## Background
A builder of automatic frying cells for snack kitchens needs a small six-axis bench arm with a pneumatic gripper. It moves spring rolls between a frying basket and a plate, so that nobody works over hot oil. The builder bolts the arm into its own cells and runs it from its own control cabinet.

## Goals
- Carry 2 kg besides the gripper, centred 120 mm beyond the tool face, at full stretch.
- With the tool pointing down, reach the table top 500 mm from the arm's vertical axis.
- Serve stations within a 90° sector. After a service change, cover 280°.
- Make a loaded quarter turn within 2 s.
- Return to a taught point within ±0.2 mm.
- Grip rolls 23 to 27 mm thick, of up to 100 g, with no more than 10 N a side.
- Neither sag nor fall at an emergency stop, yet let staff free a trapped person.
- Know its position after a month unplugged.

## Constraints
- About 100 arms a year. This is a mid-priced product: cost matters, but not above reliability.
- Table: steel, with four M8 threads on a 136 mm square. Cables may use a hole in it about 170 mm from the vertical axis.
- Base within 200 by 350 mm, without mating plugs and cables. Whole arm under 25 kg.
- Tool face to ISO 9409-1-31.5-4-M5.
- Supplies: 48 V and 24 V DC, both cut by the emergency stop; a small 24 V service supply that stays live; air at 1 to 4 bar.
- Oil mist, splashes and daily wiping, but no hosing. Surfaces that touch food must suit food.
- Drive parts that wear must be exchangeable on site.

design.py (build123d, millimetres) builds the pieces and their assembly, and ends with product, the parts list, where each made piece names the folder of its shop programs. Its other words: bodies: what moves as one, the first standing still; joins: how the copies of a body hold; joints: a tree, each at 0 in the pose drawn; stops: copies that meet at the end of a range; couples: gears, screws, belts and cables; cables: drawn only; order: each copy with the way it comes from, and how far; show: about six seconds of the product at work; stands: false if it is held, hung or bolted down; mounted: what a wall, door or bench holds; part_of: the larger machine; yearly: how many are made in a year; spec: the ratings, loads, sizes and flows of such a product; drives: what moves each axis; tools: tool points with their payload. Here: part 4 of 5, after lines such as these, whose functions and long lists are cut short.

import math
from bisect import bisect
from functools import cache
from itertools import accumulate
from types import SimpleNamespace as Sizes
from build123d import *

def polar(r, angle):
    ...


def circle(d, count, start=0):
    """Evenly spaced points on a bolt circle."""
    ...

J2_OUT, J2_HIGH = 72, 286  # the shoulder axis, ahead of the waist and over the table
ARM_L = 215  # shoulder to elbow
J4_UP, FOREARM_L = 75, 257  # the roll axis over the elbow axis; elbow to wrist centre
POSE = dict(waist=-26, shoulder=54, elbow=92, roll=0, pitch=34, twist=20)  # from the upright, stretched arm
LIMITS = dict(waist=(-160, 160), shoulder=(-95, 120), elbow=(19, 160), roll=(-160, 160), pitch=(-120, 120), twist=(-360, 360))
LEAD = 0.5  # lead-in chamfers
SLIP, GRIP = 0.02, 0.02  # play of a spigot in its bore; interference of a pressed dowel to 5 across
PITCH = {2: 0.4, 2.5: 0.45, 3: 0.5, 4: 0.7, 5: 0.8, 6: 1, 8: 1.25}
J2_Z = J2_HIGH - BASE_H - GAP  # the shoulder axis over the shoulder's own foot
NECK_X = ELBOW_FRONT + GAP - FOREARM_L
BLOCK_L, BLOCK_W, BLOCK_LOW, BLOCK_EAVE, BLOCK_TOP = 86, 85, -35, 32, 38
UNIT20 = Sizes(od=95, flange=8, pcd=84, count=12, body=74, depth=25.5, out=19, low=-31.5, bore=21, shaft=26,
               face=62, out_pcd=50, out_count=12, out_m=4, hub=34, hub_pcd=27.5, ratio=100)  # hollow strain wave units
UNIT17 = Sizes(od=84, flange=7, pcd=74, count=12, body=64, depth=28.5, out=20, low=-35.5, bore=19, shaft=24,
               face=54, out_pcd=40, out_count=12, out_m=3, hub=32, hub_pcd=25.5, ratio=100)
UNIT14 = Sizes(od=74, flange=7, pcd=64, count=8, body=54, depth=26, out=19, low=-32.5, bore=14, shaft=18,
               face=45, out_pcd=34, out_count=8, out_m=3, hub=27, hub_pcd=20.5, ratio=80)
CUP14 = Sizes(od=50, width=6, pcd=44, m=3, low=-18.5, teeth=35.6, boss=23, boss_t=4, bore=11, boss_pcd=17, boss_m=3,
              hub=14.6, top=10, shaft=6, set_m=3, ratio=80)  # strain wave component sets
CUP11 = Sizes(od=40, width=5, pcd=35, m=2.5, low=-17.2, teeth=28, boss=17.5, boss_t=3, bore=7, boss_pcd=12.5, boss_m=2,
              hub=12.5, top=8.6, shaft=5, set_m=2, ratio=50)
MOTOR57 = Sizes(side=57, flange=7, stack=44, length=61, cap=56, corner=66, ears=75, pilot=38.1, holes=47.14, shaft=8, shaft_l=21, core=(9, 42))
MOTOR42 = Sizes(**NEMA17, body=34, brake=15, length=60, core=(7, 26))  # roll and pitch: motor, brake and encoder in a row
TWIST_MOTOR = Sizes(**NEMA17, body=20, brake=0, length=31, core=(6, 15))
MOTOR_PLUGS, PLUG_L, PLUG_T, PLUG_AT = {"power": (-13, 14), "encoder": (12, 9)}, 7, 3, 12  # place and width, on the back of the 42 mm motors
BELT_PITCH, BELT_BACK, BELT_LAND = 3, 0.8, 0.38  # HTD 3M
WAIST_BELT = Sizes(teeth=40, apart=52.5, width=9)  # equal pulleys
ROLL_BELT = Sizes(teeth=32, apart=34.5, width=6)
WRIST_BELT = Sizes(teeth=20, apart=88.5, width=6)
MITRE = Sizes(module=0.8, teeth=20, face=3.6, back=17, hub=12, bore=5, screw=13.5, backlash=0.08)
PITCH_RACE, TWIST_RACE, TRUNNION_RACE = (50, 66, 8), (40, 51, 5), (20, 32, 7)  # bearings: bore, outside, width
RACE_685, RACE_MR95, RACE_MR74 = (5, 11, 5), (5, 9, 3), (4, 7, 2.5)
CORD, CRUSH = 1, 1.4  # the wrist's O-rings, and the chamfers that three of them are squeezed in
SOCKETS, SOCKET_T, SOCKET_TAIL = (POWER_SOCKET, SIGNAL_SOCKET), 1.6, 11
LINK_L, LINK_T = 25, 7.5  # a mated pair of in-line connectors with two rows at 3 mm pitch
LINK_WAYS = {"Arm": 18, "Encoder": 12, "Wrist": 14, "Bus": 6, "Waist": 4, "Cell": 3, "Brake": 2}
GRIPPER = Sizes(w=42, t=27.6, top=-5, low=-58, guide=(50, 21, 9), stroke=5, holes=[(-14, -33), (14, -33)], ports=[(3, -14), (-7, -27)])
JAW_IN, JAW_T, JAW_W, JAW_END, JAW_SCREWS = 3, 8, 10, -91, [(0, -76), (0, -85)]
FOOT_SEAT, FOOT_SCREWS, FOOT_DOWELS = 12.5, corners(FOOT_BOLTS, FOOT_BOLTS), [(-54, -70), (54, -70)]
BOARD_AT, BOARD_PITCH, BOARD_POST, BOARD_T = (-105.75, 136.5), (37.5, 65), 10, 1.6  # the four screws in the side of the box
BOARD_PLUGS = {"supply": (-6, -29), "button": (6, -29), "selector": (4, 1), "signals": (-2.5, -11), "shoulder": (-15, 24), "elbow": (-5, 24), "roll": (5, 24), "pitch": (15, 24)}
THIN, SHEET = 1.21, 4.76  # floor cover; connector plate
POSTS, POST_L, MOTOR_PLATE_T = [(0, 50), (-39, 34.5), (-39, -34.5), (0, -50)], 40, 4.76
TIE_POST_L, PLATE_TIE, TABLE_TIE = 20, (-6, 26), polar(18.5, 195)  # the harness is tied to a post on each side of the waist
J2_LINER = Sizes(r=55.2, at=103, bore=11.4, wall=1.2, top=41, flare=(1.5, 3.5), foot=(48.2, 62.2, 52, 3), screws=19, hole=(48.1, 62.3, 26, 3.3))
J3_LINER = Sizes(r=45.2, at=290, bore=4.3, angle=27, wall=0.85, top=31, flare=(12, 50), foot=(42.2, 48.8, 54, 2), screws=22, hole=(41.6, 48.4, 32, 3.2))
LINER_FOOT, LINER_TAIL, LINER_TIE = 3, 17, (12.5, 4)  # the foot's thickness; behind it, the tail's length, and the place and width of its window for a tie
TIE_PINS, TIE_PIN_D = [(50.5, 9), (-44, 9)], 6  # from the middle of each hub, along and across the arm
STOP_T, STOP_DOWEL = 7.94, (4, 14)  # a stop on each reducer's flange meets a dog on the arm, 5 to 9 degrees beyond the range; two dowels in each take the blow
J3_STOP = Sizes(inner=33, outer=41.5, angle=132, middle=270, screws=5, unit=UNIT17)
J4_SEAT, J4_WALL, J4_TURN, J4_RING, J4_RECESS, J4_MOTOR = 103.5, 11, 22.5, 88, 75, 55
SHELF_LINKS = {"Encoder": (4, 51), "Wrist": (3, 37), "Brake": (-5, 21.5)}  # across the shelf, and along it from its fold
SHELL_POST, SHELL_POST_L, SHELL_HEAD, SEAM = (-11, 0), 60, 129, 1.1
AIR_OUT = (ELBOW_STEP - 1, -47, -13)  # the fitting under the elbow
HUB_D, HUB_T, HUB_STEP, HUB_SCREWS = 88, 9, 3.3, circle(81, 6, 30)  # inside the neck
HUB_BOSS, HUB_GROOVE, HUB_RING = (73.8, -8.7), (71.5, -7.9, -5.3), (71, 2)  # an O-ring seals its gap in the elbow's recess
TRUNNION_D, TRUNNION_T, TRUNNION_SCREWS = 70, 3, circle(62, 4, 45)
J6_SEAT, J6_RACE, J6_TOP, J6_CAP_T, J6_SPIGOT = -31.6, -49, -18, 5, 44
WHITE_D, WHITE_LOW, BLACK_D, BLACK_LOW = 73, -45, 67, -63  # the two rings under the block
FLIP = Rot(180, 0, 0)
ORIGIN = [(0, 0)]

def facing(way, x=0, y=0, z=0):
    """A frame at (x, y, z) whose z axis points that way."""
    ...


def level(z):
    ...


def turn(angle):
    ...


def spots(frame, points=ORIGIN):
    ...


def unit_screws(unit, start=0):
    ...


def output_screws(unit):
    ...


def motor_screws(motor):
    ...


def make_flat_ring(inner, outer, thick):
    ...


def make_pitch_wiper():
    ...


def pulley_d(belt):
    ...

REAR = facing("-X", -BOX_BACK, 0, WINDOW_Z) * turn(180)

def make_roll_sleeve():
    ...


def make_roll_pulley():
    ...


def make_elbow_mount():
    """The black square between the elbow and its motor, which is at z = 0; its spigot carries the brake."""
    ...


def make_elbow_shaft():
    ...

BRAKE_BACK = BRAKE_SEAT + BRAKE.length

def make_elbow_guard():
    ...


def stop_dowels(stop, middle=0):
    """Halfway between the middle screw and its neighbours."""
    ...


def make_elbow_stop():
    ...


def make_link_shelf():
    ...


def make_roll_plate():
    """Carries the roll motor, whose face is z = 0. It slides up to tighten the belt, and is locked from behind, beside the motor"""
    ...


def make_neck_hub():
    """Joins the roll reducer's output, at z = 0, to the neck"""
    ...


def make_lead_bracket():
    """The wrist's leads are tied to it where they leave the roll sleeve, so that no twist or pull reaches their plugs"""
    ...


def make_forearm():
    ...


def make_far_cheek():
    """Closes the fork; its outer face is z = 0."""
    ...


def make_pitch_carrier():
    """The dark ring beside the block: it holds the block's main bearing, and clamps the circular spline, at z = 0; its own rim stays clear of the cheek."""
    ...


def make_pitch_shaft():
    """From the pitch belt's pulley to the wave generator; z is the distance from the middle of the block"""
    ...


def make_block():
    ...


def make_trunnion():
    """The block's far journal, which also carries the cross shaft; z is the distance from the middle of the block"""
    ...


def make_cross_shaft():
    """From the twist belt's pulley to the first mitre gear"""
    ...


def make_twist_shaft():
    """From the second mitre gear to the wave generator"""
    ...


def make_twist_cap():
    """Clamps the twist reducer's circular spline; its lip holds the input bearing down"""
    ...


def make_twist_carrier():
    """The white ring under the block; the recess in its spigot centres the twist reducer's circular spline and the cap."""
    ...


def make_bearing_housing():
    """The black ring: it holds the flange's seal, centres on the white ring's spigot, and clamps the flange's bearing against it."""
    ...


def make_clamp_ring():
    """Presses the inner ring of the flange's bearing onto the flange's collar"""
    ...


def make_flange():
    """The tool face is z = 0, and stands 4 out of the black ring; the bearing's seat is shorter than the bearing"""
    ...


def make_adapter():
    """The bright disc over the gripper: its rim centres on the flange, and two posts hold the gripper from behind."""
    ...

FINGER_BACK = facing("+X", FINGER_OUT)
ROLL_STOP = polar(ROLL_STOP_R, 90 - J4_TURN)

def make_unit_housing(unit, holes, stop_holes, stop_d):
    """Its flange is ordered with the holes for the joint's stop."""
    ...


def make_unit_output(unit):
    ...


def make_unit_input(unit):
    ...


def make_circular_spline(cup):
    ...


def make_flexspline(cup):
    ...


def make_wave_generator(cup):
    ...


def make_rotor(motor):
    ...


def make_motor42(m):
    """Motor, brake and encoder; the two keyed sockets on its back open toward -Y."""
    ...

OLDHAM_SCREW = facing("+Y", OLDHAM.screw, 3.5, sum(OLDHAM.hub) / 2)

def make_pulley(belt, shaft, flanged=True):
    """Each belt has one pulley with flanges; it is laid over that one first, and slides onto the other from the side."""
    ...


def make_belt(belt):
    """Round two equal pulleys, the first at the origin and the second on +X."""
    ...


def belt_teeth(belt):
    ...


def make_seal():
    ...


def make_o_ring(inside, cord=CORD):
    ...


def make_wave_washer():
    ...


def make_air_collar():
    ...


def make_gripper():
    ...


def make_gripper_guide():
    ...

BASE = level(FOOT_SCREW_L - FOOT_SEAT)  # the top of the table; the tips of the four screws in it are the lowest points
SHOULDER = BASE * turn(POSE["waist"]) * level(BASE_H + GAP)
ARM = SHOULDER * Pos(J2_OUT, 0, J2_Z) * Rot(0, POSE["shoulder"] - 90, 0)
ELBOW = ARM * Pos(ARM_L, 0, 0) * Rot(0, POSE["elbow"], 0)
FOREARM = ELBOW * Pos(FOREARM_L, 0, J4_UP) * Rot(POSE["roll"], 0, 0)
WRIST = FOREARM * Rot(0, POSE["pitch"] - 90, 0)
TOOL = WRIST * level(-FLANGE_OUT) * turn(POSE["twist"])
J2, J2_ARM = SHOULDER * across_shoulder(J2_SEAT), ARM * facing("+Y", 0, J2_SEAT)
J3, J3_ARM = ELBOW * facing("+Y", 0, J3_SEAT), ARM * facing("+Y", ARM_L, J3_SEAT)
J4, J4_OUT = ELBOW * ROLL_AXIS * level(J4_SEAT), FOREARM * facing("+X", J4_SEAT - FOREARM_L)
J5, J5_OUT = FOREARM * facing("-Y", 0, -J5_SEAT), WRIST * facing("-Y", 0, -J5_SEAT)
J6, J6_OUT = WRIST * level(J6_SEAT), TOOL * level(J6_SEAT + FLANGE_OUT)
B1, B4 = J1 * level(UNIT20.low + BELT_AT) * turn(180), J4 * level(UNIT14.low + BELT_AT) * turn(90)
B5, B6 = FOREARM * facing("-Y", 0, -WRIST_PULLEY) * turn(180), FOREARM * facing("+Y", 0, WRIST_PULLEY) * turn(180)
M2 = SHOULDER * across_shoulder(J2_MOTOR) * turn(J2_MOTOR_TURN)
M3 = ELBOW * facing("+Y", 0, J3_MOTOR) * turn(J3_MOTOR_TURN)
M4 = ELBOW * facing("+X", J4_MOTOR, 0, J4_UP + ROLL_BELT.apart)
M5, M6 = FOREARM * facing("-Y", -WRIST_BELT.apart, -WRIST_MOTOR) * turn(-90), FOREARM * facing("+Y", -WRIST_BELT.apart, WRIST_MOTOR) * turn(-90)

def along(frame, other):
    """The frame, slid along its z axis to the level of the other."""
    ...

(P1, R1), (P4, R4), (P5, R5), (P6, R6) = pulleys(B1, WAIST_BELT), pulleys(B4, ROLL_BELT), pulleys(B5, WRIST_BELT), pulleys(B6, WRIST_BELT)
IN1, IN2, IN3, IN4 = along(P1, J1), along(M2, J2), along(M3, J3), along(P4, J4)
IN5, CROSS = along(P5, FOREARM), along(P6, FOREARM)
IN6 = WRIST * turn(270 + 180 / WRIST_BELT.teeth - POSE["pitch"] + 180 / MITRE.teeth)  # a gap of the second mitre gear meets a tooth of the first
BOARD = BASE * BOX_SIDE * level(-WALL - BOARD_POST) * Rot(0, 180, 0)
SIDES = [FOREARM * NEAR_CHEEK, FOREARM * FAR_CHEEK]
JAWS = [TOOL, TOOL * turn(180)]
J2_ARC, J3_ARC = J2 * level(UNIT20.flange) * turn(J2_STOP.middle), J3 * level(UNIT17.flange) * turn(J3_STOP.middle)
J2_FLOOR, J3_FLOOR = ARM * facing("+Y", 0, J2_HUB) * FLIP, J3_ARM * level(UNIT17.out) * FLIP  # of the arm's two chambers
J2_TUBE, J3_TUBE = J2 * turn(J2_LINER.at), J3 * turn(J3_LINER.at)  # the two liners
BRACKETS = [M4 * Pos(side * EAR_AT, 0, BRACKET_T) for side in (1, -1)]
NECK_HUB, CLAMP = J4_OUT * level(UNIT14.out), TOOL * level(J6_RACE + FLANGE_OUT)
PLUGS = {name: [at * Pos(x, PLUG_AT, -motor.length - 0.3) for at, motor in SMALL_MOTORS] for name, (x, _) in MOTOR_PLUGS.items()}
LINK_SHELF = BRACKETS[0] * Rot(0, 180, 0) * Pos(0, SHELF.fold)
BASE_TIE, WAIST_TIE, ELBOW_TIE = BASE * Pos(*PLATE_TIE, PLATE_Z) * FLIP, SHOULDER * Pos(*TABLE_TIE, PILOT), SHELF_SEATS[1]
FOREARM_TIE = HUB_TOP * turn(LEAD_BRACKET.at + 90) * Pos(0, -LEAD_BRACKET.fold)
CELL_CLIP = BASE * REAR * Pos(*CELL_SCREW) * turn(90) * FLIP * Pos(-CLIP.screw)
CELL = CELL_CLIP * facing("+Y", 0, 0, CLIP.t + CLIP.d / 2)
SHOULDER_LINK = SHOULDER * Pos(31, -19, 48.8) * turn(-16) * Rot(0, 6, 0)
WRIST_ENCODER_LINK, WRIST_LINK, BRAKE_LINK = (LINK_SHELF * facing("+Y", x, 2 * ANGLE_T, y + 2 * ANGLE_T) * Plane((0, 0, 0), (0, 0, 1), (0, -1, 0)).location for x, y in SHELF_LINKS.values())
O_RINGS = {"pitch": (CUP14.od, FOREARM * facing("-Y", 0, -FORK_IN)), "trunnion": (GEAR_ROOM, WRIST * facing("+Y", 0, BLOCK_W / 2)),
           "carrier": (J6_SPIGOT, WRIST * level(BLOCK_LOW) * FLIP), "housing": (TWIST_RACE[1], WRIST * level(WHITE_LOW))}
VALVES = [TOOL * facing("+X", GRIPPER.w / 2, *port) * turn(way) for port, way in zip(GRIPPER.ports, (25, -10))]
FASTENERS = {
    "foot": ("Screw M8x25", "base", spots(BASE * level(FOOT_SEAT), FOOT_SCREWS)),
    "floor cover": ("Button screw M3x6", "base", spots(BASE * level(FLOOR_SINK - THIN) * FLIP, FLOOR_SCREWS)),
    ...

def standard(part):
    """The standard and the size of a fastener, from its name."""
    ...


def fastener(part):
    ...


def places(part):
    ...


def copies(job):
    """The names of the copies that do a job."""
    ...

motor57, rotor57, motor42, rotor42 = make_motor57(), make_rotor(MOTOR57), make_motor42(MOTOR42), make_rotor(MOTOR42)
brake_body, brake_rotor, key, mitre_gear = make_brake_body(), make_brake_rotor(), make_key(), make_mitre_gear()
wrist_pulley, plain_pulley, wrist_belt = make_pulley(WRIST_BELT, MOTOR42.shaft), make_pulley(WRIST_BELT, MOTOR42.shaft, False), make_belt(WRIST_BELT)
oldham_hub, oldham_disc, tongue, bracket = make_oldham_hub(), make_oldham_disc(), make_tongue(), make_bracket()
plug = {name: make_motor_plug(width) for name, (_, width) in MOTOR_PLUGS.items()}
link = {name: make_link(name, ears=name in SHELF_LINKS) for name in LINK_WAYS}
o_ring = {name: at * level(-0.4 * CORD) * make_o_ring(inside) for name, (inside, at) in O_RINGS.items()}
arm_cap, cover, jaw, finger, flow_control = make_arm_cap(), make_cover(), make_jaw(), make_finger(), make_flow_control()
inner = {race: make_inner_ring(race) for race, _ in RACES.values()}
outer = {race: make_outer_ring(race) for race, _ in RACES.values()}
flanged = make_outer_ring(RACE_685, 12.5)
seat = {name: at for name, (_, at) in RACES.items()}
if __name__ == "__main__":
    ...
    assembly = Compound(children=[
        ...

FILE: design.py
        ELBOW * facing("+X", *AIR_OUT) * level(13) * make_air_collar(),  # Air outlet collar-1
        M3 * make_elbow_mount(),  # Elbow mount-1
        M3 * make_elbow_shaft(),  # Elbow shaft-1
        M3 * level(BRAKE_BACK) * make_elbow_guard(),  # Elbow guard-1
        J3_ARC * make_elbow_stop(),  # Elbow stop-1
        J3 * make_unit_housing(UNIT17, 3.5, stop_dowels(J3_STOP, J3_STOP.middle), STOP_DOWEL[0] + SLIP),  # Reducer 17 housing-1
        J3_ARM * make_unit_output(UNIT17),  # Reducer 17 output-1
        IN3 * make_unit_input(UNIT17),  # Reducer 17 input-1
        J4 * turn(J4_TURN) * make_unit_housing(UNIT14, 3, [ROLL_STOP], 4),  # Reducer 14 housing-1
        J4_OUT * make_unit_output(UNIT14),  # Reducer 14 output-1
        IN4 * make_unit_input(UNIT14),  # Reducer 14 input-1
        IN4 * level(UNIT14.low) * make_roll_pulley(),  # Roll pulley-1
        NECK_HUB * make_roll_sleeve(),  # Roll sleeve-1
        *[at * bracket for at in BRACKETS],  # Motor bracket
        M4 * make_roll_plate(),  # Roll plate-1
        R4 * make_pulley(ROLL_BELT, MOTOR42.shaft),  # Roll motor pulley-1
        B4 * make_belt(ROLL_BELT),  # Roll belt-1
        *[at * motor42 for at in (M4, M5)],  # Motor 42
        *[along(rotor, case) * rotor42 for rotor, case in ((R4, M4), (R5, M5))],  # Rotor 42
        M6 * make_motor42(TWIST_MOTOR),  # Twist motor-1
        along(R6, M6) * make_rotor(TWIST_MOTOR),  # Twist rotor-1
        *[at * plug["power"] for at in PLUGS["power"]],  # Motor plug
        *[at * plug["encoder"] for at in PLUGS["encoder"]],  # Encoder plug
        LINK_SHELF * make_link_shelf(),  # Link shelf-1
        WRIST_LINK * link["Wrist"],  # Wrist link-1
        *[at * link["Brake"] for at in (BRAKE_LINK, SHOULDER_LINK)],  # Brake link

        FOREARM * make_forearm(),  # Forearm-1
        NECK_HUB * make_neck_hub(),  # Neck hub-1
        FOREARM_TIE * make_lead_bracket(),  # Lead bracket-1
        NECK_HUB * level(sum(HUB_GROOVE[1:]) / 2) * make_o_ring(*HUB_RING),  # Neck O-ring-1
        SIDES[1] * make_far_cheek(),  # Far cheek-1
        *[at * cover for at in SIDES],  # Side cover
        *[at * wrist_pulley for at in (R5, R6)],  # Wrist pulley
        *[at * plain_pulley for at in (P5, P6)],  # Plain pulley
        *[at * wrist_belt for at in (B5, B6)],  # Wrist belt
        J5 * make_pitch_carrier(),  # Pitch carrier-1
        J5 * make_circular_spline(CUP14),  # Pitch circular spline-1
        J5_OUT * make_flexspline(CUP14),  # Pitch flexspline-1
        along(IN5, J5) * make_wave_generator(CUP14),  # Pitch wave generator-1
        IN5 * make_pitch_shaft(),  # Pitch shaft-1
        seat["pitch"] * inner[PITCH_RACE],  # Pitch bearing inner-1
        seat["pitch"] * outer[PITCH_RACE],  # Pitch bearing outer-1
        seat["trunnion"] * inner[TRUNNION_RACE],  # Trunnion bearing inner-1
        seat["trunnion"] * outer[TRUNNION_RACE],  # Trunnion bearing outer-1
        seat["trunnion"] * level(TRUNNION_RACE[2]) * make_wave_washer(),  # Wave washer-1
        seat["pitch pilot"] * inner[RACE_685],  # Bearing 685 inner-1
        seat["pitch pilot"] * outer[RACE_685],  # Bearing 685 outer-1
        *[seat[name] * inner[RACE_MR95] for name in ("pitch tip", "twist top")],  # Bearing MR95 inner
        *[seat[name] * outer[RACE_MR95] for name in ("pitch tip", "twist top")],  # Bearing MR95 outer

        WRIST * make_block(),  # Wrist block-1
        WRIST * facing("+Y") * make_trunnion(),  # Trunnion-1
        WRIST * facing("+Y", 0, BLOCK_W / 2 + TRUNNION_T) * make_pitch_wiper(),  # Pitch wiper-1
        CROSS * make_cross_shaft(),  # Cross shaft-1
        *[seat[name] * inner[RACE_685] for name in ("cross inner", "cross outer")],  # Bearing F685 inner
        *[seat[name] * flanged for name in ("cross inner", "cross outer")],  # Bearing F685 outer
        *[at * mitre_gear for at in (CROSS, IN6 * FLIP)],  # Mitre gear
        IN6 * make_twist_shaft(),  # Twist shaft-1
        IN6 * level(J6_TOP) * make_flat_ring(MITRE.bore + 0.05, 7, -MITRE.back - J6_TOP),  # Mitre spacer-1
        WRIST * make_twist_cap(),  # Twist cap-1
        WRIST * make_twist_carrier(),  # Twist carrier-1
        WRIST * make_bearing_housing(),  # Bearing housing-1
        J6 * make_circular_spline(CUP11),  # Twist circular spline-1
        J6_OUT * make_flexspline(CUP11),  # Twist flexspline-1
        along(IN6, J6) * make_wave_generator(CUP11),  # Twist wave generator-1
        seat["twist"] * inner[TWIST_RACE],  # Flange bearing inner-1
        seat["twist"] * outer[TWIST_RACE],  # Flange bearing outer-1
        seat["twist pilot"] * inner[RACE_MR74],  # Bearing MR74 inner-1
        seat["twist pilot"] * outer[RACE_MR74],  # Bearing MR74 outer-1
        WRIST * level(BLACK_LOW + LEAD) * make_seal(),  # Flange seal-1
        o_ring["pitch"],  # Pitch O-ring-1
        o_ring["trunnion"],  # Trunnion O-ring-1
        o_ring["carrier"],  # Carrier O-ring-1
        o_ring["housing"],  # Housing O-ring-1
        CLAMP * make_clamp_ring(),  # Clamp ring-1
        TOOL * make_flange(),  # Tool flange-1

        TOOL * make_adapter(),  # Tool adapter-1
        TOOL * make_gripper(),  # Gripper body-1
        TOOL * make_gripper_guide(),  # Gripper guide-1
        *[at * jaw for at in JAWS],  # Gripper jaw
        *[at * finger for at in JAWS],  # Finger
        *[at * flow_control for at in VALVES],  # Flow control

        *[at * fastener("Button screw M3x6") for at in places("Button screw M3x6")],  # Button screw M3x6
        *[at * fastener("Button screw M3x10") for at in places("Button screw M3x10")],  # Button screw M3x10
        *[at * fastener("Button screw M5x8") for at in places("Button screw M5x8")],  # Button screw M5x8
        *[at * fastener("Dowel 3x10") for at in places("Dowel 3x10")],  # Dowel 3x10
        *[at * fastener("Dowel 4x14") for at in places("Dowel 4x14")],  # Dowel 4x14
        *[at * fastener("Dowel 5x10") for at in places("Dowel 5x10")],  # Dowel 5x10
        *[at * fastener("Dowel 5x16") for at in places("Dowel 5x16")],  # Dowel 5x16
        *[at * fastener("Dowel 6x24") for at in places("Dowel 6x24")],  # Dowel 6x24
        *[at * fastener("Dowel 6x60") for at in places("Dowel 6x60")],  # Dowel 6x60
        *[at * fastener("Dowel 8x35") for at in places("Dowel 8x35")],  # Dowel 8x35
        *[at * fastener("Low screw M4x6") for at in places("Low screw M4x6")],  # Low screw M4x6
        *[at * fastener("Screw M2x6") for at in places("Screw M2x6")],  # Screw M2x6
        *[at * fastener("Screw M2.5x16") for at in places("Screw M2.5x16")],  # Screw M2.5x16
        *[at * fastener("Screw M3x5") for at in places("Screw M3x5")],  # Screw M3x5
        *[at * fastener("Screw M3x10") for at in places("Screw M3x10")],  # Screw M3x10
        *[at * fastener("Screw M3x12") for at in places("Screw M3x12")],  # Screw M3x12
        *[at * fastener("Screw M3x16") for at in places("Screw M3x16")],  # Screw M3x16
        *[at * fastener("Screw M3x20") for at in places("Screw M3x20")],  # Screw M3x20
        *[at * fastener("Screw M3x25") for at in places("Screw M3x25")],  # Screw M3x25
        *[at * fastener("Screw M3x30") for at in places("Screw M3x30")],  # Screw M3x30
        *[at * fastener("Screw M3x35") for at in places("Screw M3x35")],  # Screw M3x35
        *[at * fastener("Screw M4x6") for at in places("Screw M4x6")],  # Screw M4x6
        *[at * fastener("Screw M4x12") for at in places("Screw M4x12")],  # Screw M4x12
        *[at * fastener("Screw M4x16") for at in places("Screw M4x16")],  # Screw M4x16
        *[at * fastener("Screw M4x25") for at in places("Screw M4x25")],  # Screw M4x25
        *[at * fastener("Screw M5x16") for at in places("Screw M5x16")],  # Screw M5x16
        *[at * fastener("Screw M8x10") for at in places("Screw M8x10")],  # Screw M8x10
        *[at * fastener("Screw M8x25") for at in places("Screw M8x25")],  # Screw M8x25
        *[at * fastener("Set screw M2x4") for at in places("Set screw M2x4")],  # Set screw M2x4
        *[at * fastener("Set screw M3x4") for at in places("Set screw M3x4")],  # Set screw M3x4
        *[at * fastener("Set screw M5x6") for at in places("Set screw M5x6")],  # Set screw M5x6
        *[at * fastener("Sunk screw M3x8") for at in places("Sunk screw M3x8")],  # Sunk screw M3x8
        *[at * fastener("Sunk screw M3x10") for at in places("Sunk screw M3x10")],  # Sunk screw M3x10
        *[at * fastener("Sunk screw M3x16") for at in places("Sunk screw M3x16")],  # Sunk screw M3x16
        *[at * fastener("Sunk screw M5x12") for at in places("Sunk screw M5x12")],  # Sunk screw M5x12
    ])


# ---------------------------------------------------------------- The product
def point(frame, *p):
    return [round(v, 3) for v in (frame * Pos(*p)).position]


def way(frame, *v):
    """A direction of the frame, its z axis if none is given."""
    return [round(c, 6) for c in ((frame * Pos(*(v or (0, 0, 1)))).position - frame.position).normalized()]


def on(body, frame, *points):
    """Points of a cable's way in a frame: (x, y, z), or (x, y, z, direction) where it has to head one way."""
    return [[body, point(frame, *p[:3]), way(frame, *p[3]) if p[3:] else None] for p in points]


def aimed(*runs):
    """Where no direction is given, a cable follows the arc through a point and its neighbours."""
    stops = [list(stop) for run in runs for stop in run]
    at = [Vector(*stop[1]) for stop in stops]
    for k, stop in enumerate(stops):
        come, go = at[k] - at[max(k - 1, 0)], at[min(k + 1, len(at) - 1)] - at[k]
        heading = come * go.length ** 2 + go * come.length ** 2 if come.length and go.length else come + go
        stop[2] = stop[2] or [round(c, 4) for c in heading.normalized()]
    return stops


def cable(d, finish, *runs):
    return {"d": d, "finish": finish, "through": aimed(*runs)}


def beside(middle, across, u, v=0):
    """One line of a bundle. It lies u along and v square to a direction that is carried down the bundle's middle without twisting."""
    line, across, last = [], Vector(across), Vector(middle[0][2])
    for body, at, heading in middle:
        new = Vector(heading)
        across, last = across - (last + new) * (across.dot(new) / (1 + last.dot(new))), new
        line.append([body, [round(c, 3) for c in Vector(at) + across * u + new.cross(across) * v], heading])
    return line


def backward(run):
    return [[body, at, heading and [-c for c in heading]] for body, at, heading in run[::-1]]


def threads(at, points, m, depth, male=False, pitch=None):
    return [{"male": male, "d": m, "pitch": pitch or PITCH[m], "from": point(p, 0, 0, 0), "to": point(p, 0, 0, -depth)} for p in spots(at, points)]


def made(folder, material, finish):
    return {"folder": folder, "material": material, "finish": finish}


def bought(name, material, finish, grams, tapped=None, **more):
    return {"bought": name, "material": material, "finish": finish, "grams": grams, **({"threads": tapped} if tapped else {}), **more}


def hollow_unit(size, unit, rating, grams, flange=None):
    name = f"strain wave reducer with hollow shaft, size {size}, {unit.ratio} to 1, {rating}, bore {unit.bore}"
    return {f"Reducer {size} housing": bought(name, "alloy steel", "grey steel", grams[0], flange),
            f"Reducer {size} output": bought(name, "alloy steel", "bright steel", grams[1], threads(level(unit.out), output_screws(unit), unit.out_m, 2 * unit.out_m)),
            f"Reducer {size} input": bought(name, "alloy steel", "bright steel", grams[2], threads(level(unit.low) * FLIP, circle(unit.hub_pcd, 6), 3, 5))}


def cup_set(joint, size, cup, rating, grams):
    name = f"strain wave reducer, cup component set {size}, {cup.ratio} to 1, {rating}"
    screw = threads(facing("+X", cup.hub / 2, 0, cup.top - 2), ORIGIN, cup.set_m, (cup.hub - cup.shaft) / 2)
    return {f"{joint} circular spline": bought(name, "cast iron", "grey steel", grams[0]), f"{joint} flexspline": bought(name, "alloy steel", "bright steel", grams[1]),
            f"{joint} wave generator": bought(name, "bearing steel", "bright steel", grams[2], screw)}


def rings(piece, name, grams):
    return {f"{piece} inner": bought(name, "bearing steel", "bright steel", round(0.3 * grams, 1)), f"{piece} outer": bought(name, "bearing steel", "bright steel", round(0.7 * grams, 1))}


def pulley_entry(belt, shaft, grams, kind="no hub"):
    r = pulley_d(belt) / 2
    return bought(f"timing pulley HTD 3M, {belt.teeth} teeth, {belt.width} mm belt, bore {shaft}, {kind}", "aluminium", "aluminium", grams, threads(facing("+X", r), ORIGIN, 3, r - shaft / 2))


def belt_entry(belt, grams):
    return bought(f"timing belt round-tooth 3 mm, {belt.width} wide, endless, {belt_teeth(belt) * BELT_PITCH} long, {belt_teeth(belt)} teeth", "rubber", "black rubber", grams, flexible=True)


def post_entry(m, across, length, grams):
    return bought(f"male-female hexagon standoff M{m} x {length} + 6, {across} across flats, brass", "brass", "nickel", grams,
                  threads(Location(), ORIGIN, m, 6, male=True) + threads(level(length), ORIGIN, m, 10))


CAST, BAR, PLATE_AL = "aluminium A356", "aluminium 6061-T6", "aluminium 5052-H32"
WHITE, BLACK, OLIVE, FOAM = "#f1f0ec paint", "#141414 anodised", "#63655a paint", "#55565a rubber"
STEPPER57 = "closed-loop stepper motor NEMA 23, 37 mm of laminations, 1.2 N m, 48 V 4.2 A, 1.4 mH, with multi-turn absolute encoder"
STEPPER42 = "closed-loop stepper motor NEMA 17, 34 mm body, 0.26 N m, 48 V 1.5 A, with spring brake 0.3 N m 24 V 4 W and multi-turn absolute encoder"
TWIST_STEPPER = "closed-loop stepper motor NEMA 17, 20 mm body, 0.14 N m, 48 V 1 A, with multi-turn absolute encoder"
COUPLING = "Oldham coupling 25, clamp hub of bore 8 with acetal disc, 4 N m"
SPRING_BRAKE = "spring-applied brake 1 N m, 24 V 9 W, bore 14, 56 x 29, flange"
AIR_GRIPPER = "parallel gripper, double-acting air cylinder of bore 20, stroke 10, 7 bar"
AIR_UNION = "self-sealing push-in bulkhead union M8x0.75, 4 mm tube, 10 bar"  # shut until a tube is pushed in; its valve is not drawn

PIECES = {
    "Base": made("base", CAST, WHITE), "Shoulder": made("shoulder", CAST, WHITE), "Upper arm": made("upper_arm", CAST, WHITE),
    "Elbow housing": made("elbow", CAST, WHITE), "Forearm": made("forearm", CAST, WHITE), "Elbow shell": made("shell", "PA12", WHITE),
    "Arm cap": made("arm_cap", BAR, WHITE), "Far cheek": made("far_cheek", BAR, WHITE), "Side cover": made("cover", BAR, WHITE),
    "Wrist block": made("block", BAR, WHITE), "Twist carrier": made("twist_carrier", BAR, WHITE),
    "Shoulder mount": made("shoulder_mount", BAR, BLACK), "Elbow mount": made("elbow_mount", BAR, BLACK),
    "Pitch carrier": made("pitch_carrier", BAR, BLACK), "Bearing housing": made("bearing_housing", BAR, BLACK),
    "Deck": made("deck", BAR, "aluminium"), "Turntable": made("turntable", BAR, "aluminium"), "Trunnion": made("trunnion", BAR, "aluminium"),
    "Waist pulley": made("waist_pulley", BAR, "aluminium"), "Roll pulley": made("roll_pulley", BAR, "aluminium"), "Twist cap": made("twist_cap", BAR, "aluminium"),
    "Neck hub": made("neck_hub", BAR, "aluminium"), "Tool adapter": made("adapter", BAR, "aluminium"), "Floor cover": made("floor_cover", PLATE_AL, "aluminium"),
    "Motor plate": made("motor_plate", PLATE_AL, "aluminium"), "Roll plate": made("roll_plate", PLATE_AL, "aluminium"),
    "Connector plate": made("connector_plate", PLATE_AL, "aluminium"),
    "Shoulder stop": made("shoulder_stop", "mild steel S235", "zinc steel"), "Elbow stop": made("elbow_stop", "mild steel S235", "zinc steel"),
    "Shoulder dog": made("shoulder_dog", "mild steel S235", "zinc steel"), "Elbow dog": made("elbow_dog", "mild steel S235", "zinc steel"),
    "Shoulder shaft": made("shoulder_shaft", "steel C45", "blackened steel"), "Elbow shaft": made("elbow_shaft", "steel C45", "blackened steel"),
    "Pitch shaft": made("pitch_shaft", "stainless steel 303", "stainless steel"), "Cross shaft": made("cross_shaft", "stainless steel 303", "stainless steel"),
    "Twist shaft": made("twist_shaft", "stainless steel 303", "stainless steel"), "Tool flange": made("flange", "stainless steel 303", "stainless steel"),
    "Finger": made("finger", "stainless steel 304", "stainless steel"),
    "Waist sleeve": made("waist_sleeve", "acetal (POM)", "white plastic"), "Roll sleeve": made("roll_sleeve", "acetal (POM)", "white plastic"),
    "Shoulder liner": made("shoulder_liner", "PA12", "white plastic"), "Elbow liner": made("elbow_liner", "PA12", "white plastic"),
    "Motor bracket": made("bracket", "mild steel S235", "zinc steel"), "Clamp ring": made("clamp_ring", "stainless steel 304", "stainless steel"),
    "Waist wiper": made("waist_wiper", "foam", FOAM), "Shoulder wiper": made("shoulder_wiper", "foam", FOAM), "Elbow wiper": made("elbow_wiper", "foam", FOAM),
    "Board": made("board", "FR4", "green plastic"),
    "Shoulder guard": made("shoulder_guard", BAR, "aluminium"), "Elbow guard": made("elbow_guard", BAR, "aluminium"),
    "Coupling tongue": made("tongue", "steel C45", "blackened steel"), "Pitch wiper": made("pitch_wiper", "foam", FOAM),
    "Link shelf": made("link_shelf", "mild steel S235", "zinc steel"), "Lead bracket": made("lead_bracket", "mild steel S235", "zinc steel"),

    **hollow_unit(20, UNIT20, "high torque, 52 N m", (938, 276, 120)), **hollow_unit(17, UNIT17, "24 N m", (680, 200, 120)),
    **hollow_unit(14, UNIT14, "tapped flange, 7.8 N m", (483, 142, 74),
                  threads(FLIP, unit_screws(UNIT14), 3, UNIT14.flange) + threads(level(UNIT14.flange), [ROLL_STOP], 4, UNIT14.flange)),
    # The wrist runs in food-grade grease (NSF H1), which contact seals and O-rings keep in
    **cup_set("Pitch", 14, CUP14, "7.8 N m", (45, 18, 27)), **cup_set("Twist", 11, CUP11, "3.5 N m", (24, 10, 16)),
    "Motor 57": bought(STEPPER57, "steel and aluminium", OLIVE, 600), "Rotor 57": bought(STEPPER57, "steel", "bright steel", 150),
    "Motor 42": bought(STEPPER42, "steel and aluminium", "black paint", 290, threads(Location(), motor_screws(MOTOR42), 3, 4.5)),
    "Rotor 42": bought(STEPPER42, "steel", "bright steel", 55),
    "Twist motor": bought(TWIST_STEPPER, "steel and aluminium", "black paint", 135, threads(Location(), motor_screws(TWIST_MOTOR), 3, 4.5)),
    "Twist rotor": bought(TWIST_STEPPER, "steel", "bright steel", 30),
    "Motor plug": bought("keyed and latched crimp plug, 6 ways at 2 mm, 2 A", "PA6", "white plastic", 0.4),
    "Encoder plug": bought("keyed and latched crimp plug, 6 ways at 1.25 mm, 1 A", "PA6", "white plastic", 0.25),
    **{f"{name} link": bought(f"keyed in-line cable connector, plug and socket, {ways} ways at 3 mm, 5 A" + ", with panel ears" * (name in SHELF_LINKS), "PA6", "black plastic",
                              round(0.5 * ways + 1, 1)) for name, ways in LINK_WAYS.items()},
    "Backup cell": bought("encoder backup battery, primary lithium ER14505, 3.6 V 2.4 Ah, with protection (fuse and diode) and lead", "steel", "#5b3f9c plastic", 20),
    "Cell clip": bought("nylon P-clip 15 mm, 12 wide, M5, black", "pa6", "black plastic", 1.57, flexible=True),
    "Coupling hub": bought(COUPLING, "aluminium", "aluminium", 12, threads(OLDHAM_SCREW * level(-4), ORIGIN, 3, 8)),
    "Coupling disc": bought(COUPLING, "acetal (POM)", "black plastic", 5),
    "Brake body": bought(SPRING_BRAKE, "mild steel S235", "zinc steel", 330), "Brake rotor": bought(SPRING_BRAKE, "steel hub, aluminium disc with linings", "grey steel", 30),
    "Key": bought("parallel key DIN 6885 A 5 x 5 x 12", "steel C45", "bright steel", 2.1),
    "Waist motor pulley": pulley_entry(WAIST_BELT, MOTOR57.shaft, 32), "Roll motor pulley": pulley_entry(ROLL_BELT, MOTOR42.shaft, 15),
    "Wrist pulley": pulley_entry(WRIST_BELT, MOTOR42.shaft, 5.5), "Plain pulley": pulley_entry(WRIST_BELT, MOTOR42.shaft, 5, "no hub, no flanges"),
    "Waist belt": belt_entry(WAIST_BELT, 4.4), "Roll belt": belt_entry(ROLL_BELT, 2.2), "Wrist belt": belt_entry(WRIST_BELT, 3.1),

    "Mitre gear": bought("mitre gear module 0.8, 20 teeth, bore 5, hardened", "steel C45", "blackened steel", 9,
                         threads(facing("+X", MITRE.hub / 2, 0, MITRE.screw), ORIGIN, 3, (MITRE.hub - MITRE.bore) / 2)),
    # It sets the second mitre gear's mounting distance, and is picked from steps of 0.05 for the backlash
    "Mitre spacer": bought("ground spacer ring 5 x 7 x 1", "stainless steel", "bright steel", 0.15),
    **rings("Pitch bearing", "thin section bearing 50 x 66 x 8, four-point, sealed, 5 kN", 80),
    **rings("Flange bearing", "crossed roller bearing 40 x 51 x 5, 2.8 kN", 27),
    **rings("Trunnion bearing", "ball bearing 6804-2RS, contact seals, food-grade grease, 20 x 32 x 7", 18),
    "Bearing 685 inner": {"bought": "BEARING 685"}, "Bearing 685 outer": {"bought": "BEARING 685"},
    **rings("Bearing F685", "flanged ball bearing F685-2RS, contact seals, 5 x 11 x 5", 2.2), **rings("Bearing MR95", "ball bearing MR95-2RS, contact seals, 5 x 9 x 3", 0.7),
    **rings("Bearing MR74", "ball bearing MR74ZZ, 4 x 7 x 2.5", 0.4),
    "Wave washer": bought("wave spring washer for bearing 6201, 31.6 x 26.4 x 0.6, 2.35 free, 120 N at 1.6", "spring steel", "bright steel", 1.1, flexible=True),
    **{f"{name.capitalize()} O-ring": {"bought": f"ORING {inside}x{CORD}", "material": "rubber FKM"} for name, (inside, _) in O_RINGS.items()},
    "Neck O-ring": {"bought": "ORING {}x{}".format(*HUB_RING), "material": "rubber FKM"},
    "Seam bead": bought("food-safe polyurethane sealant, white", "rubber", "#deddd8 rubber", 5),
    "Flange seal": bought("shaft seal 40 x 47 x 4, FKM", "rubber FKM", "black rubber", 3),
    "Plate post": post_entry(4, 7, POST_L, 14), "Tie post": post_entry(4, 7, TIE_POST_L, 7), "Shell post": post_entry(3, 5.5, SHELL_POST_L, 13),
    "Board post": bought("brass spacer M3 x 10, tapped through, 5.5 across flats", "brass", "nickel", 1.6, threads(level(BOARD_POST), ORIGIN, 3, BOARD_POST)),
    "Socket": bought("circular connector MIL-DTL-26482 14-19, keyed flange socket, 19 pins, 7.5 A", "aluminium", "nickel", 16),
    "Signal socket": bought("circular connector MIL-DTL-26482 16-26, keyed flange socket, 26 pins, 7.5 A", "aluminium", "nickel", 20),
    "Release button": bought("shrouded momentary push button M12x1, IP65, 36 V 2 A", "stainless steel", "stainless steel", 12, threads(Location(), ORIGIN, 12, 10, male=True, pitch=1)),
    "Brake selector": bought("sealed rotary switch, 1 pole, 4 positions, 30 V 1 A, bushing M10x0.75, shaft 6 with a flat", "aluminium", "nickel", 15,
                             threads(FLIP, ORIGIN, 10, 6, male=True, pitch=0.75)),
    "Selector knob": bought("knob 16 mm for a 6 mm shaft, with set screw M3", "aluminium", BLACK, 5.6, threads(facing("+X", 8, 0, 4), ORIGIN, 3, 5)),
    "Air inlet": bought("quick coupling with bulkhead thread M14x1, 8 to 4 mm tube, 10 bar", "brass", "nickel", 95, threads(Location(), ORIGIN, 14, 12, male=True, pitch=1)),
    "Inlet nut": {"bought": "ISO4035 M14x1"},
    "Air outlet": bought(AIR_UNION, "brass", "nickel", 10, threads(Location(), ORIGIN, 8, 6, male=True, pitch=0.75)),
    "Air outlet collar": bought(AIR_UNION, "pom", "#1b2fa8 plastic", 0.3),
    "Earth terminal": bought("crimp ring terminal M4, 1.5-2.5 mm2", "copper, tinned", "tin", 0.8),
    "Gripper body": bought(AIR_GRIPPER, "aluminium", "aluminium", 150, threads(facing("-Y", 0, -GRIPPER.t / 2), GRIPPER.holes, 4, GRIPPER.t)
                           + threads(facing("+X", GRIPPER.w / 2), GRIPPER.ports, 5, 5.5)),
    "Gripper guide": bought(AIR_GRIPPER, "stainless steel", "grey steel", 48),
    "Gripper jaw": bought(AIR_GRIPPER, "stainless steel", "grey steel", 22, threads(facing("+X", JAW_IN + JAW_T), JAW_SCREWS, 4, JAW_T)),
    "Flow control": bought("push-in flow control elbow M5, 4 mm tube, 10 bar", "brass", "nickel", 10, threads(Location(), ORIGIN, 5, 4, male=True)),
    **{part: {"bought": " ".join(standard(part))} for part, _, _ in FASTENERS.values()},
    "Screw M8x25": {"bought": "ISO4762 M8x25", "finish": "blackened steel", "hosted": True},  # into the table
    "Dowel 8x35": bought("hardened dowel pin ISO 8734 8 x 35", "bearing steel", "bright steel", 14),
    "Dowel 4x14": bought("hardened dowel pin ISO 8734 4 x 14", "bearing steel", "bright steel", 1.4),
    "Dowel 5x10": bought("hardened dowel pin ISO 8734 5 x 10", "bearing steel", "bright steel", 1.5),
    "Dowel 5x16": bought("hardened dowel pin ISO 8734 5 x 16", "bearing steel", "bright steel", 2.4),
    "Set screw M5x6": {"bought": "ISO4026 M5x6", "finish": "stainless steel"},
    "Set screw M3x4": {"bought": "ISO4026 M3x4", "finish": "stainless steel"},
    "Low screw M4x6": bought("low head socket screw DIN 7984 M4 x 6", "alloy steel", "blackened steel", 1.2, threads(Location(), ORIGIN, 4, 6, male=True)),
    "Screw M4x12": {"bought": "ISO4762 M4x12", "finish": "stainless steel"},  # A2-70, since four hold the fingers, near food
    "Sunk screw M3x10": {"bought": "ISO10642 M3x10", "finish": "stainless steel"},
}


def unit_parts(size, copy=1):
    return [f"Reducer {size} {part}-{copy}" for part in ("housing", "output", "input")]


def pair(bearing, copy=1):
    return [f"{bearing} inner-{copy}", f"{bearing} outer-{copy}"]


def motor_plugs(copy):
    return [f"Motor plug-{copy}", f"Encoder plug-{copy}"]


BODIES = {
    "base": ["Base-1"],
    "waist input": ["Reducer 20 input-1", "Waist pulley-1"],
    "waist motor": ["Rotor 57-1", "Waist motor pulley-1"],
    "shoulder": ["Shoulder-1", "Turntable-1", "Waist sleeve-1", "Reducer 20 output-1", "Reducer 20 housing-2", "Shoulder stop-1", "Shoulder mount-1", "Brake body-1", "Motor 57-2",
                 "Shoulder liner-1", "Shoulder guard-1", "Brake link-2", "Tie post-1"],
    "shoulder input": ["Reducer 20 input-2", "Shoulder shaft-1", "Key-1", "Brake rotor-1", "Coupling tongue-1", "Coupling disc-1", "Coupling hub-1", "Rotor 57-2"],
    "upper arm": ["Upper arm-1", "Arm cap-1", "Arm cap-2", "Reducer 20 output-2", "Reducer 17 output-1", "Shoulder dog-1", "Elbow dog-1", "Shoulder wiper-1", "Elbow wiper-1"],
    "elbow": ["Elbow housing-1", "Elbow shell-1", "Seam bead-1", "Shell post-1", "Air outlet-1", "Air outlet collar-1", "Reducer 17 housing-1", "Elbow stop-1", "Elbow mount-1",
              "Brake body-2", "Motor 57-3", "Reducer 14 housing-1", "Motor bracket-1", "Motor bracket-2", "Roll plate-1", "Motor 42-1", "Roll belt-1", "Elbow liner-1",
              "Elbow guard-1", "Link shelf-1", "Tie post-2", *motor_plugs(1), "Wrist link-1", "Encoder link-2", "Brake link-1"],
    "elbow input": ["Reducer 17 input-1", "Elbow shaft-1", "Key-2", "Brake rotor-2", "Coupling tongue-2", "Coupling disc-2", "Coupling hub-2", "Rotor 57-3"],
    "roll input": ["Reducer 14 input-1", "Roll pulley-1"],
    "roll motor": ["Rotor 42-1", "Roll motor pulley-1"],
    "forearm": ["Forearm-1", "Neck hub-1", "Far cheek-1", "Side cover-1", "Side cover-2", "Reducer 14 output-1", "Roll sleeve-1", "Motor 42-2", "Twist motor-1", "Wrist belt-1",
                "Wrist belt-2", "Pitch carrier-1", "Pitch circular spline-1", "Pitch bearing inner-1", "Trunnion bearing outer-1", "Wave washer-1", "Bearing MR95 outer-1",
                "Neck O-ring-1", "Pitch O-ring-1", "Lead bracket-1", *motor_plugs(2), *motor_plugs(3)],
    "pitch input": ["Pitch shaft-1", "Pitch wave generator-1", "Plain pulley-1", "Bearing MR95 inner-1", "Bearing 685 inner-1"],
    "pitch motor": ["Rotor 42-2", "Wrist pulley-1"],
    "twist motor": ["Twist rotor-1", "Wrist pulley-2"],
    "wrist": ["Wrist block-1", "Trunnion-1", "Pitch flexspline-1", "Pitch bearing outer-1", "Trunnion bearing inner-1", "Bearing 685 outer-1", "Bearing F685 outer-1",
              "Bearing F685 outer-2", "Twist cap-1", "Twist carrier-1", "Twist circular spline-1", "Bearing MR95 outer-2", "Bearing housing-1", "Flange bearing outer-1", "Flange seal-1",
              "Trunnion O-ring-1", "Carrier O-ring-1", "Housing O-ring-1", "Pitch wiper-1"],
    "cross shaft": ["Cross shaft-1", "Plain pulley-2", "Mitre gear-1", "Bearing F685 inner-1", "Bearing F685 inner-2"],
    "twist input": ["Twist shaft-1", "Mitre gear-2", "Mitre spacer-1", "Twist wave generator-1", "Bearing MR95 inner-2", "Bearing MR74 inner-1"],
    "flange": ["Tool flange-1", "Twist flexspline-1", "Flange bearing inner-1", "Bearing MR74 outer-1", "Clamp ring-1", "Tool adapter-1", "Gripper body-1", "Gripper guide-1",
               "Flow control-1", "Flow control-2"],
    "front jaw": ["Gripper jaw-1", "Finger-1"],
    "rear jaw": ["Gripper jaw-2", "Finger-2"],
}
for job, (_, body, _) in FASTENERS.items():
    BODIES[body] += copies(job)


def hinge(name, on, moves, frame):
    limits = {"range": [limit - POSE[name] for limit in LIMITS[name]]} if name in LIMITS else {}
    return {"name": name, "type": "hinge", "on": on, "moves": moves, "at": point(frame, 0, 0, 0), "axis": way(frame), **limits}


def spindle(name, on, frame):
    return hinge(name, on, name, frame)


def geared(joint, ratio, wave, output):
    return {"follows": f"{joint} input", "drive": joint, "ratio": ratio, "between": [wave, output], "unit": True}


def belted(motor, driven, wheels, belt):
    return {"follows": motor, "drive": driven, "between": wheels, "belt": belt}


def put(names, frame=None, travel=60):
    """It comes down the z axis of the frame."""
    return {"put": [names] if isinstance(names, str) else names, **({"from": way(frame), "travel": travel} if frame else {})}


def drive(job, travel=40):
    return put(copies(job), FASTENERS[job][2][0], travel)


def in_place(name, how):
    return {"put": [name], "in_place": how}


def wind(name):
    """A belt is laid slack over its motor's pulley, slid onto the other from the open side, and tightened in the motor's slots"""
    return in_place(name, "wound")


def group(name, *steps):
    return {"group": name, "steps": list(steps)}


def input_side(joint, size, copy, shaft_copy, motor):
    """A reducer with its input shaft and key, the mount with its brake and guard, the motor with its coupling, and the stop with its dowels: all are built on the bench."""
    name = joint.capitalize()
    return [group(f"{joint} unit", put(unit_parts(size, copy)), put(f"{name} shaft-1", motor * FLIP), drive(f"{joint} shaft", 100), put(f"Key-{shaft_copy}", motor * facing("+X"), 30)),
            group(f"{joint} brake", put(f"{name} mount-1"), put([f"Brake body-{shaft_copy}", f"Brake rotor-{shaft_copy}"], motor), drive(f"{joint} brake"), put(f"{name} guard-1", motor)),
            group(f"{joint} motor", put([f"Motor 57-{shaft_copy + 1}", f"Rotor 57-{shaft_copy + 1}"]), put([f"Coupling hub-{shaft_copy}", f"Coupling disc-{shaft_copy}"], motor),
                  drive(f"{joint} coupling")),
            group(f"{joint} stop", put(f"{name} stop-1"), put(copies(f"{joint} stop pins"), motor))]


UPWARD, DOWNWARD = Location(), FLIP
NEAR, FAR = SIDES
# The harness is threaded link by link as the arm grows, with its crimped contacts, which then latch into their plugs
ORDER = [
    put("Base-1"),
    group("deck", put("Deck-1"), put(unit_parts(20), UPWARD), drive("waist unit"), drive("waist stop"), put("Waist pulley-1", DOWNWARD), drive("waist pulley")),
    put("@deck", UPWARD, 90), drive("deck", 60), put("Waist sleeve-1", UPWARD, 90),
    group("turntable", put("Turntable-1"), put(copies("waist pin"), UPWARD)), put("@turntable", UPWARD), drive("turntable"), put("Tie post-1", UPWARD),
    put("Waist wiper-1", UPWARD), put("Shoulder-1", UPWARD), drive("shoulder", 220), drive("waist zero"),
    put([f"Plate post-{k + 1}" for k in range(len(POSTS))], DOWNWARD, 180),
    group("waist motor", put("Motor plate-1"), put(["Motor 57-1", "Rotor 57-1"], DOWNWARD), drive("waist motor", 70), put("Waist motor pulley-1", UPWARD), drive("waist motor pulley")),
    {"put": ["@waist motor"], "path": [[0, 0, -22], [24, 0, 0], [0, 0, -140]]}, drive("motor plate", 140), wind("Waist belt-1"), put("Plate post-5", DOWNWARD, 140),
    group("board", put("Board-1"), put([f"Board post-{k + 1}" for k in range(4)], BOARD * FLIP), drive("board")),
    {"put": ["@board"], "path": [[0, 20, 0], [0, 0, -35], [-90, 0, 0]]}, drive("board posts"),
    {"put": ["Cell link-1"], "path": [[0, 15, 0], [-60, 0, 0]]}, put(["Arm link-1", "Waist link-1", "Bus link-1", "Encoder link-1"], REAR),
    group("cell", put("Cell clip-1"), put("Backup cell-1", CELL)),
    group("connectors", put("Connector plate-1"), put(["Socket-1", "Signal socket-1", "Release button-1"], REAR), drive("sockets"), put("Air inlet-1", REAR), put("Inlet nut-1", REAR * FLIP),
          put("Brake selector-1", REAR * FLIP), put("Selector knob-1", REAR), drive("selector knob"),
          put("Earth terminal-1", REAR), drive("earth"), put("@cell", CELL_CLIP), drive("cell")),
    put("@connectors", REAR), drive("connector plate"), put("Floor cover-1", DOWNWARD), drive("floor cover"),
    *({"put": [screw], "path": [[0, 0, 35], [0, y, 0]]} for screw, (_, y) in zip(copies("foot"), FOOT_SCREWS)),

    *input_side("shoulder", 20, 2, 1, M2), {"put": ["Brake link-2"], "path": [list((SHOULDER * Pos(J2_OUT, -19, J2_Z)).position - SHOULDER_LINK.position), list(Plane(M2).z_dir * -60)]},
    put("@shoulder unit", J2, 170), drive("shoulder unit", 70), put("@shoulder stop", J2, 70), drive("shoulder stop", 70), put("Shoulder liner-1", J2, 90), drive("shoulder liner", 70),
    put("@shoulder brake", M2 * FLIP, 100), drive("shoulder mount", 60), put("Coupling tongue-1", M2 * FLIP), drive("shoulder tongue"),
    put("@shoulder motor", M2 * FLIP), drive("shoulder motor", 80),
    *(group(f"{joint} dog", put(f"{joint.capitalize()} dog-1"), put(copies(f"{joint} dog pins"), J2_FLOOR)) for joint in ("shoulder", "elbow")),
    group("upper arm", put("Upper arm-1"), put(copies("shoulder tie pin") + copies("elbow tie pin"), J2_FLOOR, 80), put(["Shoulder wiper-1", "Elbow wiper-1"], J2_FLOOR),
          put("@shoulder dog", J2_FLOOR), put("@elbow dog", J2_FLOOR), drive("dogs")),
    put("@upper arm", J2), drive("arm", 80),

    *input_side("elbow", 17, 1, 2, M3),
    group("roll motor", put("Roll plate-1"), put(["Motor 42-1", "Rotor 42-1"], M4 * FLIP), drive("roll motor", 50), put("Roll motor pulley-1", M4), drive("roll motor pulley"),
          put(motor_plugs(1), M4 * facing("-Y"))),
    group("elbow", put("Elbow housing-1"), put(["Air outlet-1", "Air outlet collar-1"], J4), put("@elbow unit", J3, 150), drive("elbow unit"),
          put("@elbow stop", J3), drive("elbow stop"), put("Elbow liner-1", J3), drive("elbow liner", 50), put("@elbow brake", M3 * FLIP, 110),
          put("Coupling tongue-2", M3 * FLIP), drive("elbow tongue"), put("@elbow motor", M3 * FLIP), drive("elbow motor", 80)),
    put("@elbow", J3 * FLIP, 40), drive("elbow", 50), put(["Arm cap-1", "Arm cap-2"], J2), drive("caps"),

    group("forearm", put("Forearm-1"), put(pair("Bearing MR95"), FAR), put(copies("cheek pins"), FAR)),
    group("neck hub", put("Neck hub-1"), put(copies("roll pin"), J4), in_place("Neck O-ring-1", "opened")),
    group("roll unit", put(unit_parts(14)), drive("roll stop"), put("Roll pulley-1", J4 * FLIP), drive("roll pulley"), put("Roll sleeve-1", J4, 90), put("@neck hub", J4), drive("neck hub"),
          put("Lead bracket-1", J4), drive("lead bracket"), put("@forearm", J4), drive("neck", 80)),
    put("@roll unit", J4, 80), drive("roll unit", 60), put(["Motor bracket-1", "Motor bracket-2"], ELBOW, 110), drive("bracket", 70),
    put("@roll motor", M4 * FLIP, 90), wind("Roll belt-1"), drive("roll plate", 80), put("Link shelf-1", LINK_SHELF), drive("shelf", 80), put("Tie post-2", ELBOW_TIE),
    put("Shell post-1", ELBOW), put(["Encoder link-2", "Wrist link-1", "Brake link-1"], ELBOW),
    group("pitch motor", put(["Motor 42-2", "Rotor 42-2"]), put(motor_plugs(2), M5 * facing("-Y"))), put("@pitch motor", FAR, 130), drive("pitch motor"),
    group("pitch input", put("Pitch shaft-1"), put("Pitch wave generator-1", NEAR), drive("pitch generator")),
    group("trunnion", put("Trunnion-1"), put(pair("Bearing F685"), NEAR), put(pair("Bearing F685", 2), FAR), put("Cross shaft-1", FAR), put("Mitre gear-1", NEAR), drive("first mitre"),
          put(copies("pitch pin"), FAR), put("Trunnion O-ring-1", NEAR)),
    group("twist input", put("Twist shaft-1"), put("Twist wave generator-1", WRIST * FLIP), drive("twist generator"), put(pair("Bearing MR95", 2), WRIST)),
    group("bearing housing", put("Bearing housing-1"), put("Flange seal-1", WRIST * FLIP), put("Housing O-ring-1", WRIST)),
    group("twist drive", put("Tool flange-1"), put(pair("Flange bearing"), WRIST), put("Clamp ring-1", WRIST), drive("clamp ring"), put(pair("Bearing MR74"), WRIST),
          put("Twist flexspline-1", WRIST), drive("twist cup"), put("Twist carrier-1", WRIST), put("Twist circular spline-1", WRIST), put("@twist input", WRIST),
          put("Twist cap-1", WRIST), drive("twist spline"), put("Mitre spacer-1", WRIST), put("Mitre gear-2", WRIST), drive("second mitre"),
          put("@bearing housing", WRIST * FLIP), put("Carrier O-ring-1", WRIST)),
    group("wrist", put("Wrist block-1"), put(pair("Bearing 685"), NEAR), put("Pitch flexspline-1", NEAR), drive("pitch cup"), put(pair("Pitch bearing"), NEAR),
          put("Pitch carrier-1", NEAR), put("Pitch circular spline-1", NEAR), put("Pitch O-ring-1", NEAR), put("@pitch input", NEAR), put("@trunnion", FAR), drive("trunnion"),
          put("Pitch wiper-1", FAR), put("@twist drive", WRIST * FLIP), drive("rings"), drive("spare thread"), drive("twist zero")),
    put("@wrist", FAR, 130), drive("pitch spline"),
    group("far cheek", put("Far cheek-1"), put("Wave washer-1", NEAR), put(pair("Trunnion bearing"), NEAR), put(["Twist motor-1", "Twist rotor-1"], NEAR), drive("twist motor"),
          put(motor_plugs(3), M6 * facing("-Y"))),
    put("@far cheek", FAR, 70), drive("far cheek"),
    put("Plain pulley-1", NEAR), drive("pitch pulley", 20), put("Wrist pulley-1", NEAR), drive("pitch motor pulley", 20), wind("Wrist belt-1"), put("Side cover-1", NEAR), drive("near cover"),
    put("Plain pulley-2", FAR), drive("cross pulley", 20), put("Wrist pulley-2", FAR), drive("twist motor pulley", 20), wind("Wrist belt-2"), put("Side cover-2", FAR), drive("far cover"),
    put("Elbow shell-1", ELBOW, 150), drive("shell top"), drive("shell side"), in_place("Seam bead-1", "poured"),

    group("adapter", put("Tool adapter-1"), put(copies("tool pin"), TOOL)), put("@adapter", TOOL * FLIP, 20), drive("adapter", 60),
    group("gripper", put(["Gripper body-1", "Gripper guide-1", "Gripper jaw-1", "Gripper jaw-2"]), put("Finger-1", JAWS[0] * FINGER_BACK), drive("front finger"),
          put("Finger-2", JAWS[1] * FINGER_BACK), drive("rear finger"), put(["Flow control-1", "Flow control-2"], VALVES[0])),
    put("@gripper", TOOL * facing("-Y")), drive("gripper"),
]


def shifted(by, *points):
    return [(*(Vector(p[:3]) + Vector(by)), *p[3:]) for p in points]


Z_UP, Z_DOWN, AHEAD, BACK, SIDEWAYS, INWARD = (0, 0, 1), (0, 0, -1), (1, 0, 0), (-1, 0, 0), (0, 1, 0), (0, -1, 0)
LANE, RING = 4.2, 3.5  # from one line of the harness to the next; the radius on which its five lines lie in their braid
J2_BORE = J2_TUBE * Pos(J2_LINER.r)
# The middle of the harness. It hangs in a loop in the column, and twists over 300 mm between its two ties there. In the shoulder it lies still.
# In the arm's first hub its free loop is 134 long, and the farthest place of the liner takes 123
ROUND_WAY = aimed(on("base", BASE, (-52, 37.3, 66, (0.5, 0, 0.87)), (-38, 37.3, 94, (0.45, 0, 0.89)), (-20, 37.3, 105, AHEAD), (-1, 37.3, 86, Z_DOWN), (-1, 37.3, 46, Z_DOWN),
                     (-0.5, 18.6, 27.4, INWARD), (0, 0, 46, Z_UP), (0, 0, 120, Z_UP)),
                  on("shoulder", SHOULDER, (0, 0, -20, Z_UP), (0, 0, 14, Z_UP), (17, -13, 40, (0.85, -0.5, 0.1)), (42, -21, 36, (1, 0, -0.3))),
                  on("shoulder", J2_BORE, (0, 0, -LINER_TAIL + 1, Z_UP), (0, 0, J2_LINER.top - 3, Z_UP)),
                  on("upper arm", ARM, (-38, 73, -18, (0.25, 0.25, 1)), (-12, 81, 10, (1, 0.15, 0.3)), (24, 87, 3), (TIE_PINS[0][0], 88, 0.4, AHEAD),
                     (ARM_L + TIE_PINS[1][0], 86, 0.4, AHEAD)))
WAIST_STOPS = 10  # how many of these points lead up to the tie on the turntable
# In the second hub the lines spread out flat; this loop is 106 long, and the farthest place of the liner takes 97
FLAT_WAY = aimed(on("upper arm", ARM, (ARM_L - 7, 89, 13, (1, 0, -0.1))), on("elbow", J3_TUBE, (29.5, 0, 37, (1, 0, -0.05))))


def round_line(angle, r=RING):
    return backward(beside(backward(ROUND_WAY), way(ARM), *polar(r, angle)))


def harness(k, first=0):
    """The way of one of the five lines, -2 to 2, from the base to the inside of the elbow."""
    lane = J3_TUBE * turn(math.degrees(LANE * k / J3_LINER.r))
    return (round_line(90 + 72 * (0, 2, 1, -1, -2)[k])[first:] + beside(FLAT_WAY, way(ARM), -LANE * k)
            + on("elbow", lane, (J3_LINER.r, 0, J3_LINER.top - 9, Z_DOWN), (J3_LINER.r, 0, -LINER_TAIL, Z_DOWN)))


def from_socket(socket, x=0, y=0):
    return on("base", BASE * REAR * level(SHEET - SOCKET_TAIL) * Pos(*socket.at), (x, y, 0, Z_DOWN))


def from_board(plug):
    return on("base", BOARD, (*BOARD_PLUGS[plug], BOARD_T + 7, Z_UP))


def into(body, link, y=0):
    return on(body, link, (-LINK_L / 2, y, 0, AHEAD))


def out_of(body, link, y=0):
    return on(body, link, (LINK_L / 2, y, 0, AHEAD))


def to_plug(body, kind, motor):
    return on(body, PLUGS[kind][motor], (0, -PLUG_L / 2, -PLUG_T / 2 - 0.5, SIDEWAYS))


# The wrist's four leads hang in a slack loop in the elbow, so that they twist over 400 mm between their tie there and the one on the lead bracket
WRIST_WAY = aimed(on("elbow", ELBOW, (33, 33, 119, (1, -0.2, 0)), (48.5, 30, 102, Z_DOWN), (46.5, 32, 72, Z_DOWN), (52, 26, 20), (54, 22, -4, Z_DOWN), (54, -2, -27, INWARD),
                     (50, -26, -2, Z_UP), (29, -25, 34), (20, -14, 57), (40, 0, J4_UP, AHEAD), (J4_MOTOR, 0, J4_UP, AHEAD)),
                  on("forearm", FOREARM, (NECK_X + HUB_T - 1.5, 0, 0, AHEAD), (-120, 3.2, 0.3, (1, 0.75, -0.1))))


def to_wrist(u, v, kind, motor, z):
    """Through the roll sleeve, past the tie on the lead bracket, and into the gap between the backs of the two motors."""
    return beside(WRIST_WAY, way(ELBOW, *SIDEWAYS), u, v) + on("forearm", FOREARM, (-104, 14.8, z, (1, 0.06, z / 30))) + to_plug("forearm", kind, motor)


def down_the_column(k):
    """The outside bundle, from the shoulder's motor under the long tie to the hole in the table. Above the tie it bows out, with slack for the waist."""
    by = Vector(0.8, 0.6) * 4.1 * (k % 3 - 1) + Vector(0.6, -0.8) * 4.1 * (k // 3)
    return on("base", BASE, *shifted(by, (48, -132, 176), (46, -63, 98, (0.3, -0.05, -1)), (78, -80, 58), (108, -104, 26), (119, -118, 2.1, (0.3, -0.4, -0.6))))


BRIDGE = (150, -109, 149)  # the outside lines are tied together here, between the two motors


def past_the_motor(k):
    """The elbow's leads and the two air tubes are tied to the back of the shoulder's motor."""
    return on("shoulder", SHOULDER, *shifted((0, 4.1 * (k - 1.5), 0), BRIDGE, (75, -102, 125), (35, -100, 96, (-0.2, 0, -1)), (50, -104, 20)))


def service_loop(k):
    """A lead of the elbow's motor has 300 mm to the tie on the shoulder's motor; the stretched arm takes 257 at the most."""
    by = (0, 4.1 * k, 0)
    return on("elbow", SHOULDER, *shifted(by, (229, -125, 140), (236, -113, 108), (218, -96, 84, (-1, 0.2, -0.1)))) + on("shoulder", SHOULDER, *shifted(by, (192, -102, 108), (178, -112, 140)))


def to_the_gripper(k):
    """An air tube: it slides through a loose hanger under the elbow's motor, and hangs in two slack loops, under the arm and round the fork."""
    valve, by = VALVES[k], (0, 0, 4.1 * k)
    bow = [[(70, 72, 24), (68, 55, -14)], [(82, 72, 6), (99, 52, -34)]][k]
    return (on("flange", valve, (8, 0, 10, AHEAD), (24, 0, 10, AHEAD))
            + on("forearm", FOREARM, *bow[::-1], *shifted((0, 4.1 * k - 2, 0), (61, 92, 64), (22, 101, 93), (-32, 100, 60), (-66, 96, 15), (-112, 60, -62)))
            + on("elbow", SHOULDER, *shifted(by, (345, -48, 52), (272, -96, 80), (224, -108, 124), (219, -113, 156), (198, -122, 173))))


def tie(body, frame, *points, d=1.5):
    return cable(d, "#e8e8e2 plastic", on(body, frame, *points, points[0]))


def strap(body, frame, r, far, r_far):
    """A tie in the XY plane of the frame, round a circle at its origin and another on +X."""
    return tie(body, frame, (0, r, 0, BACK), (-r, 0, 0, INWARD), (0, -r, 0, AHEAD), (far, -r_far, 0, AHEAD), (far + r_far, 0, 0, SIDEWAYS), (far, r_far, 0, BACK), d=1)


def tube_tie(k):
    """Round both air tubes, at one of the points of their way."""
    (body, one, heading), (_, other, _) = (aimed(to_the_gripper(tube))[k] for tube in range(2))
    across = (Vector(other) - Vector(one)).project_to_plane(Plane((0, 0, 0), z_dir=heading))
    return strap(body, Plane(one, x_dir=across, z_dir=heading).location, 3, across.length, 3)


GREY, PALE, BLUE = "#3a3a3a rubber", "#d9dee2 plastic", "#8fa9d6 plastic"
J2_LEAD, J3_LEAD = (MOTOR57.cap / 2 + 3, -MOTOR57.stack - 8), (0, -1, 0)
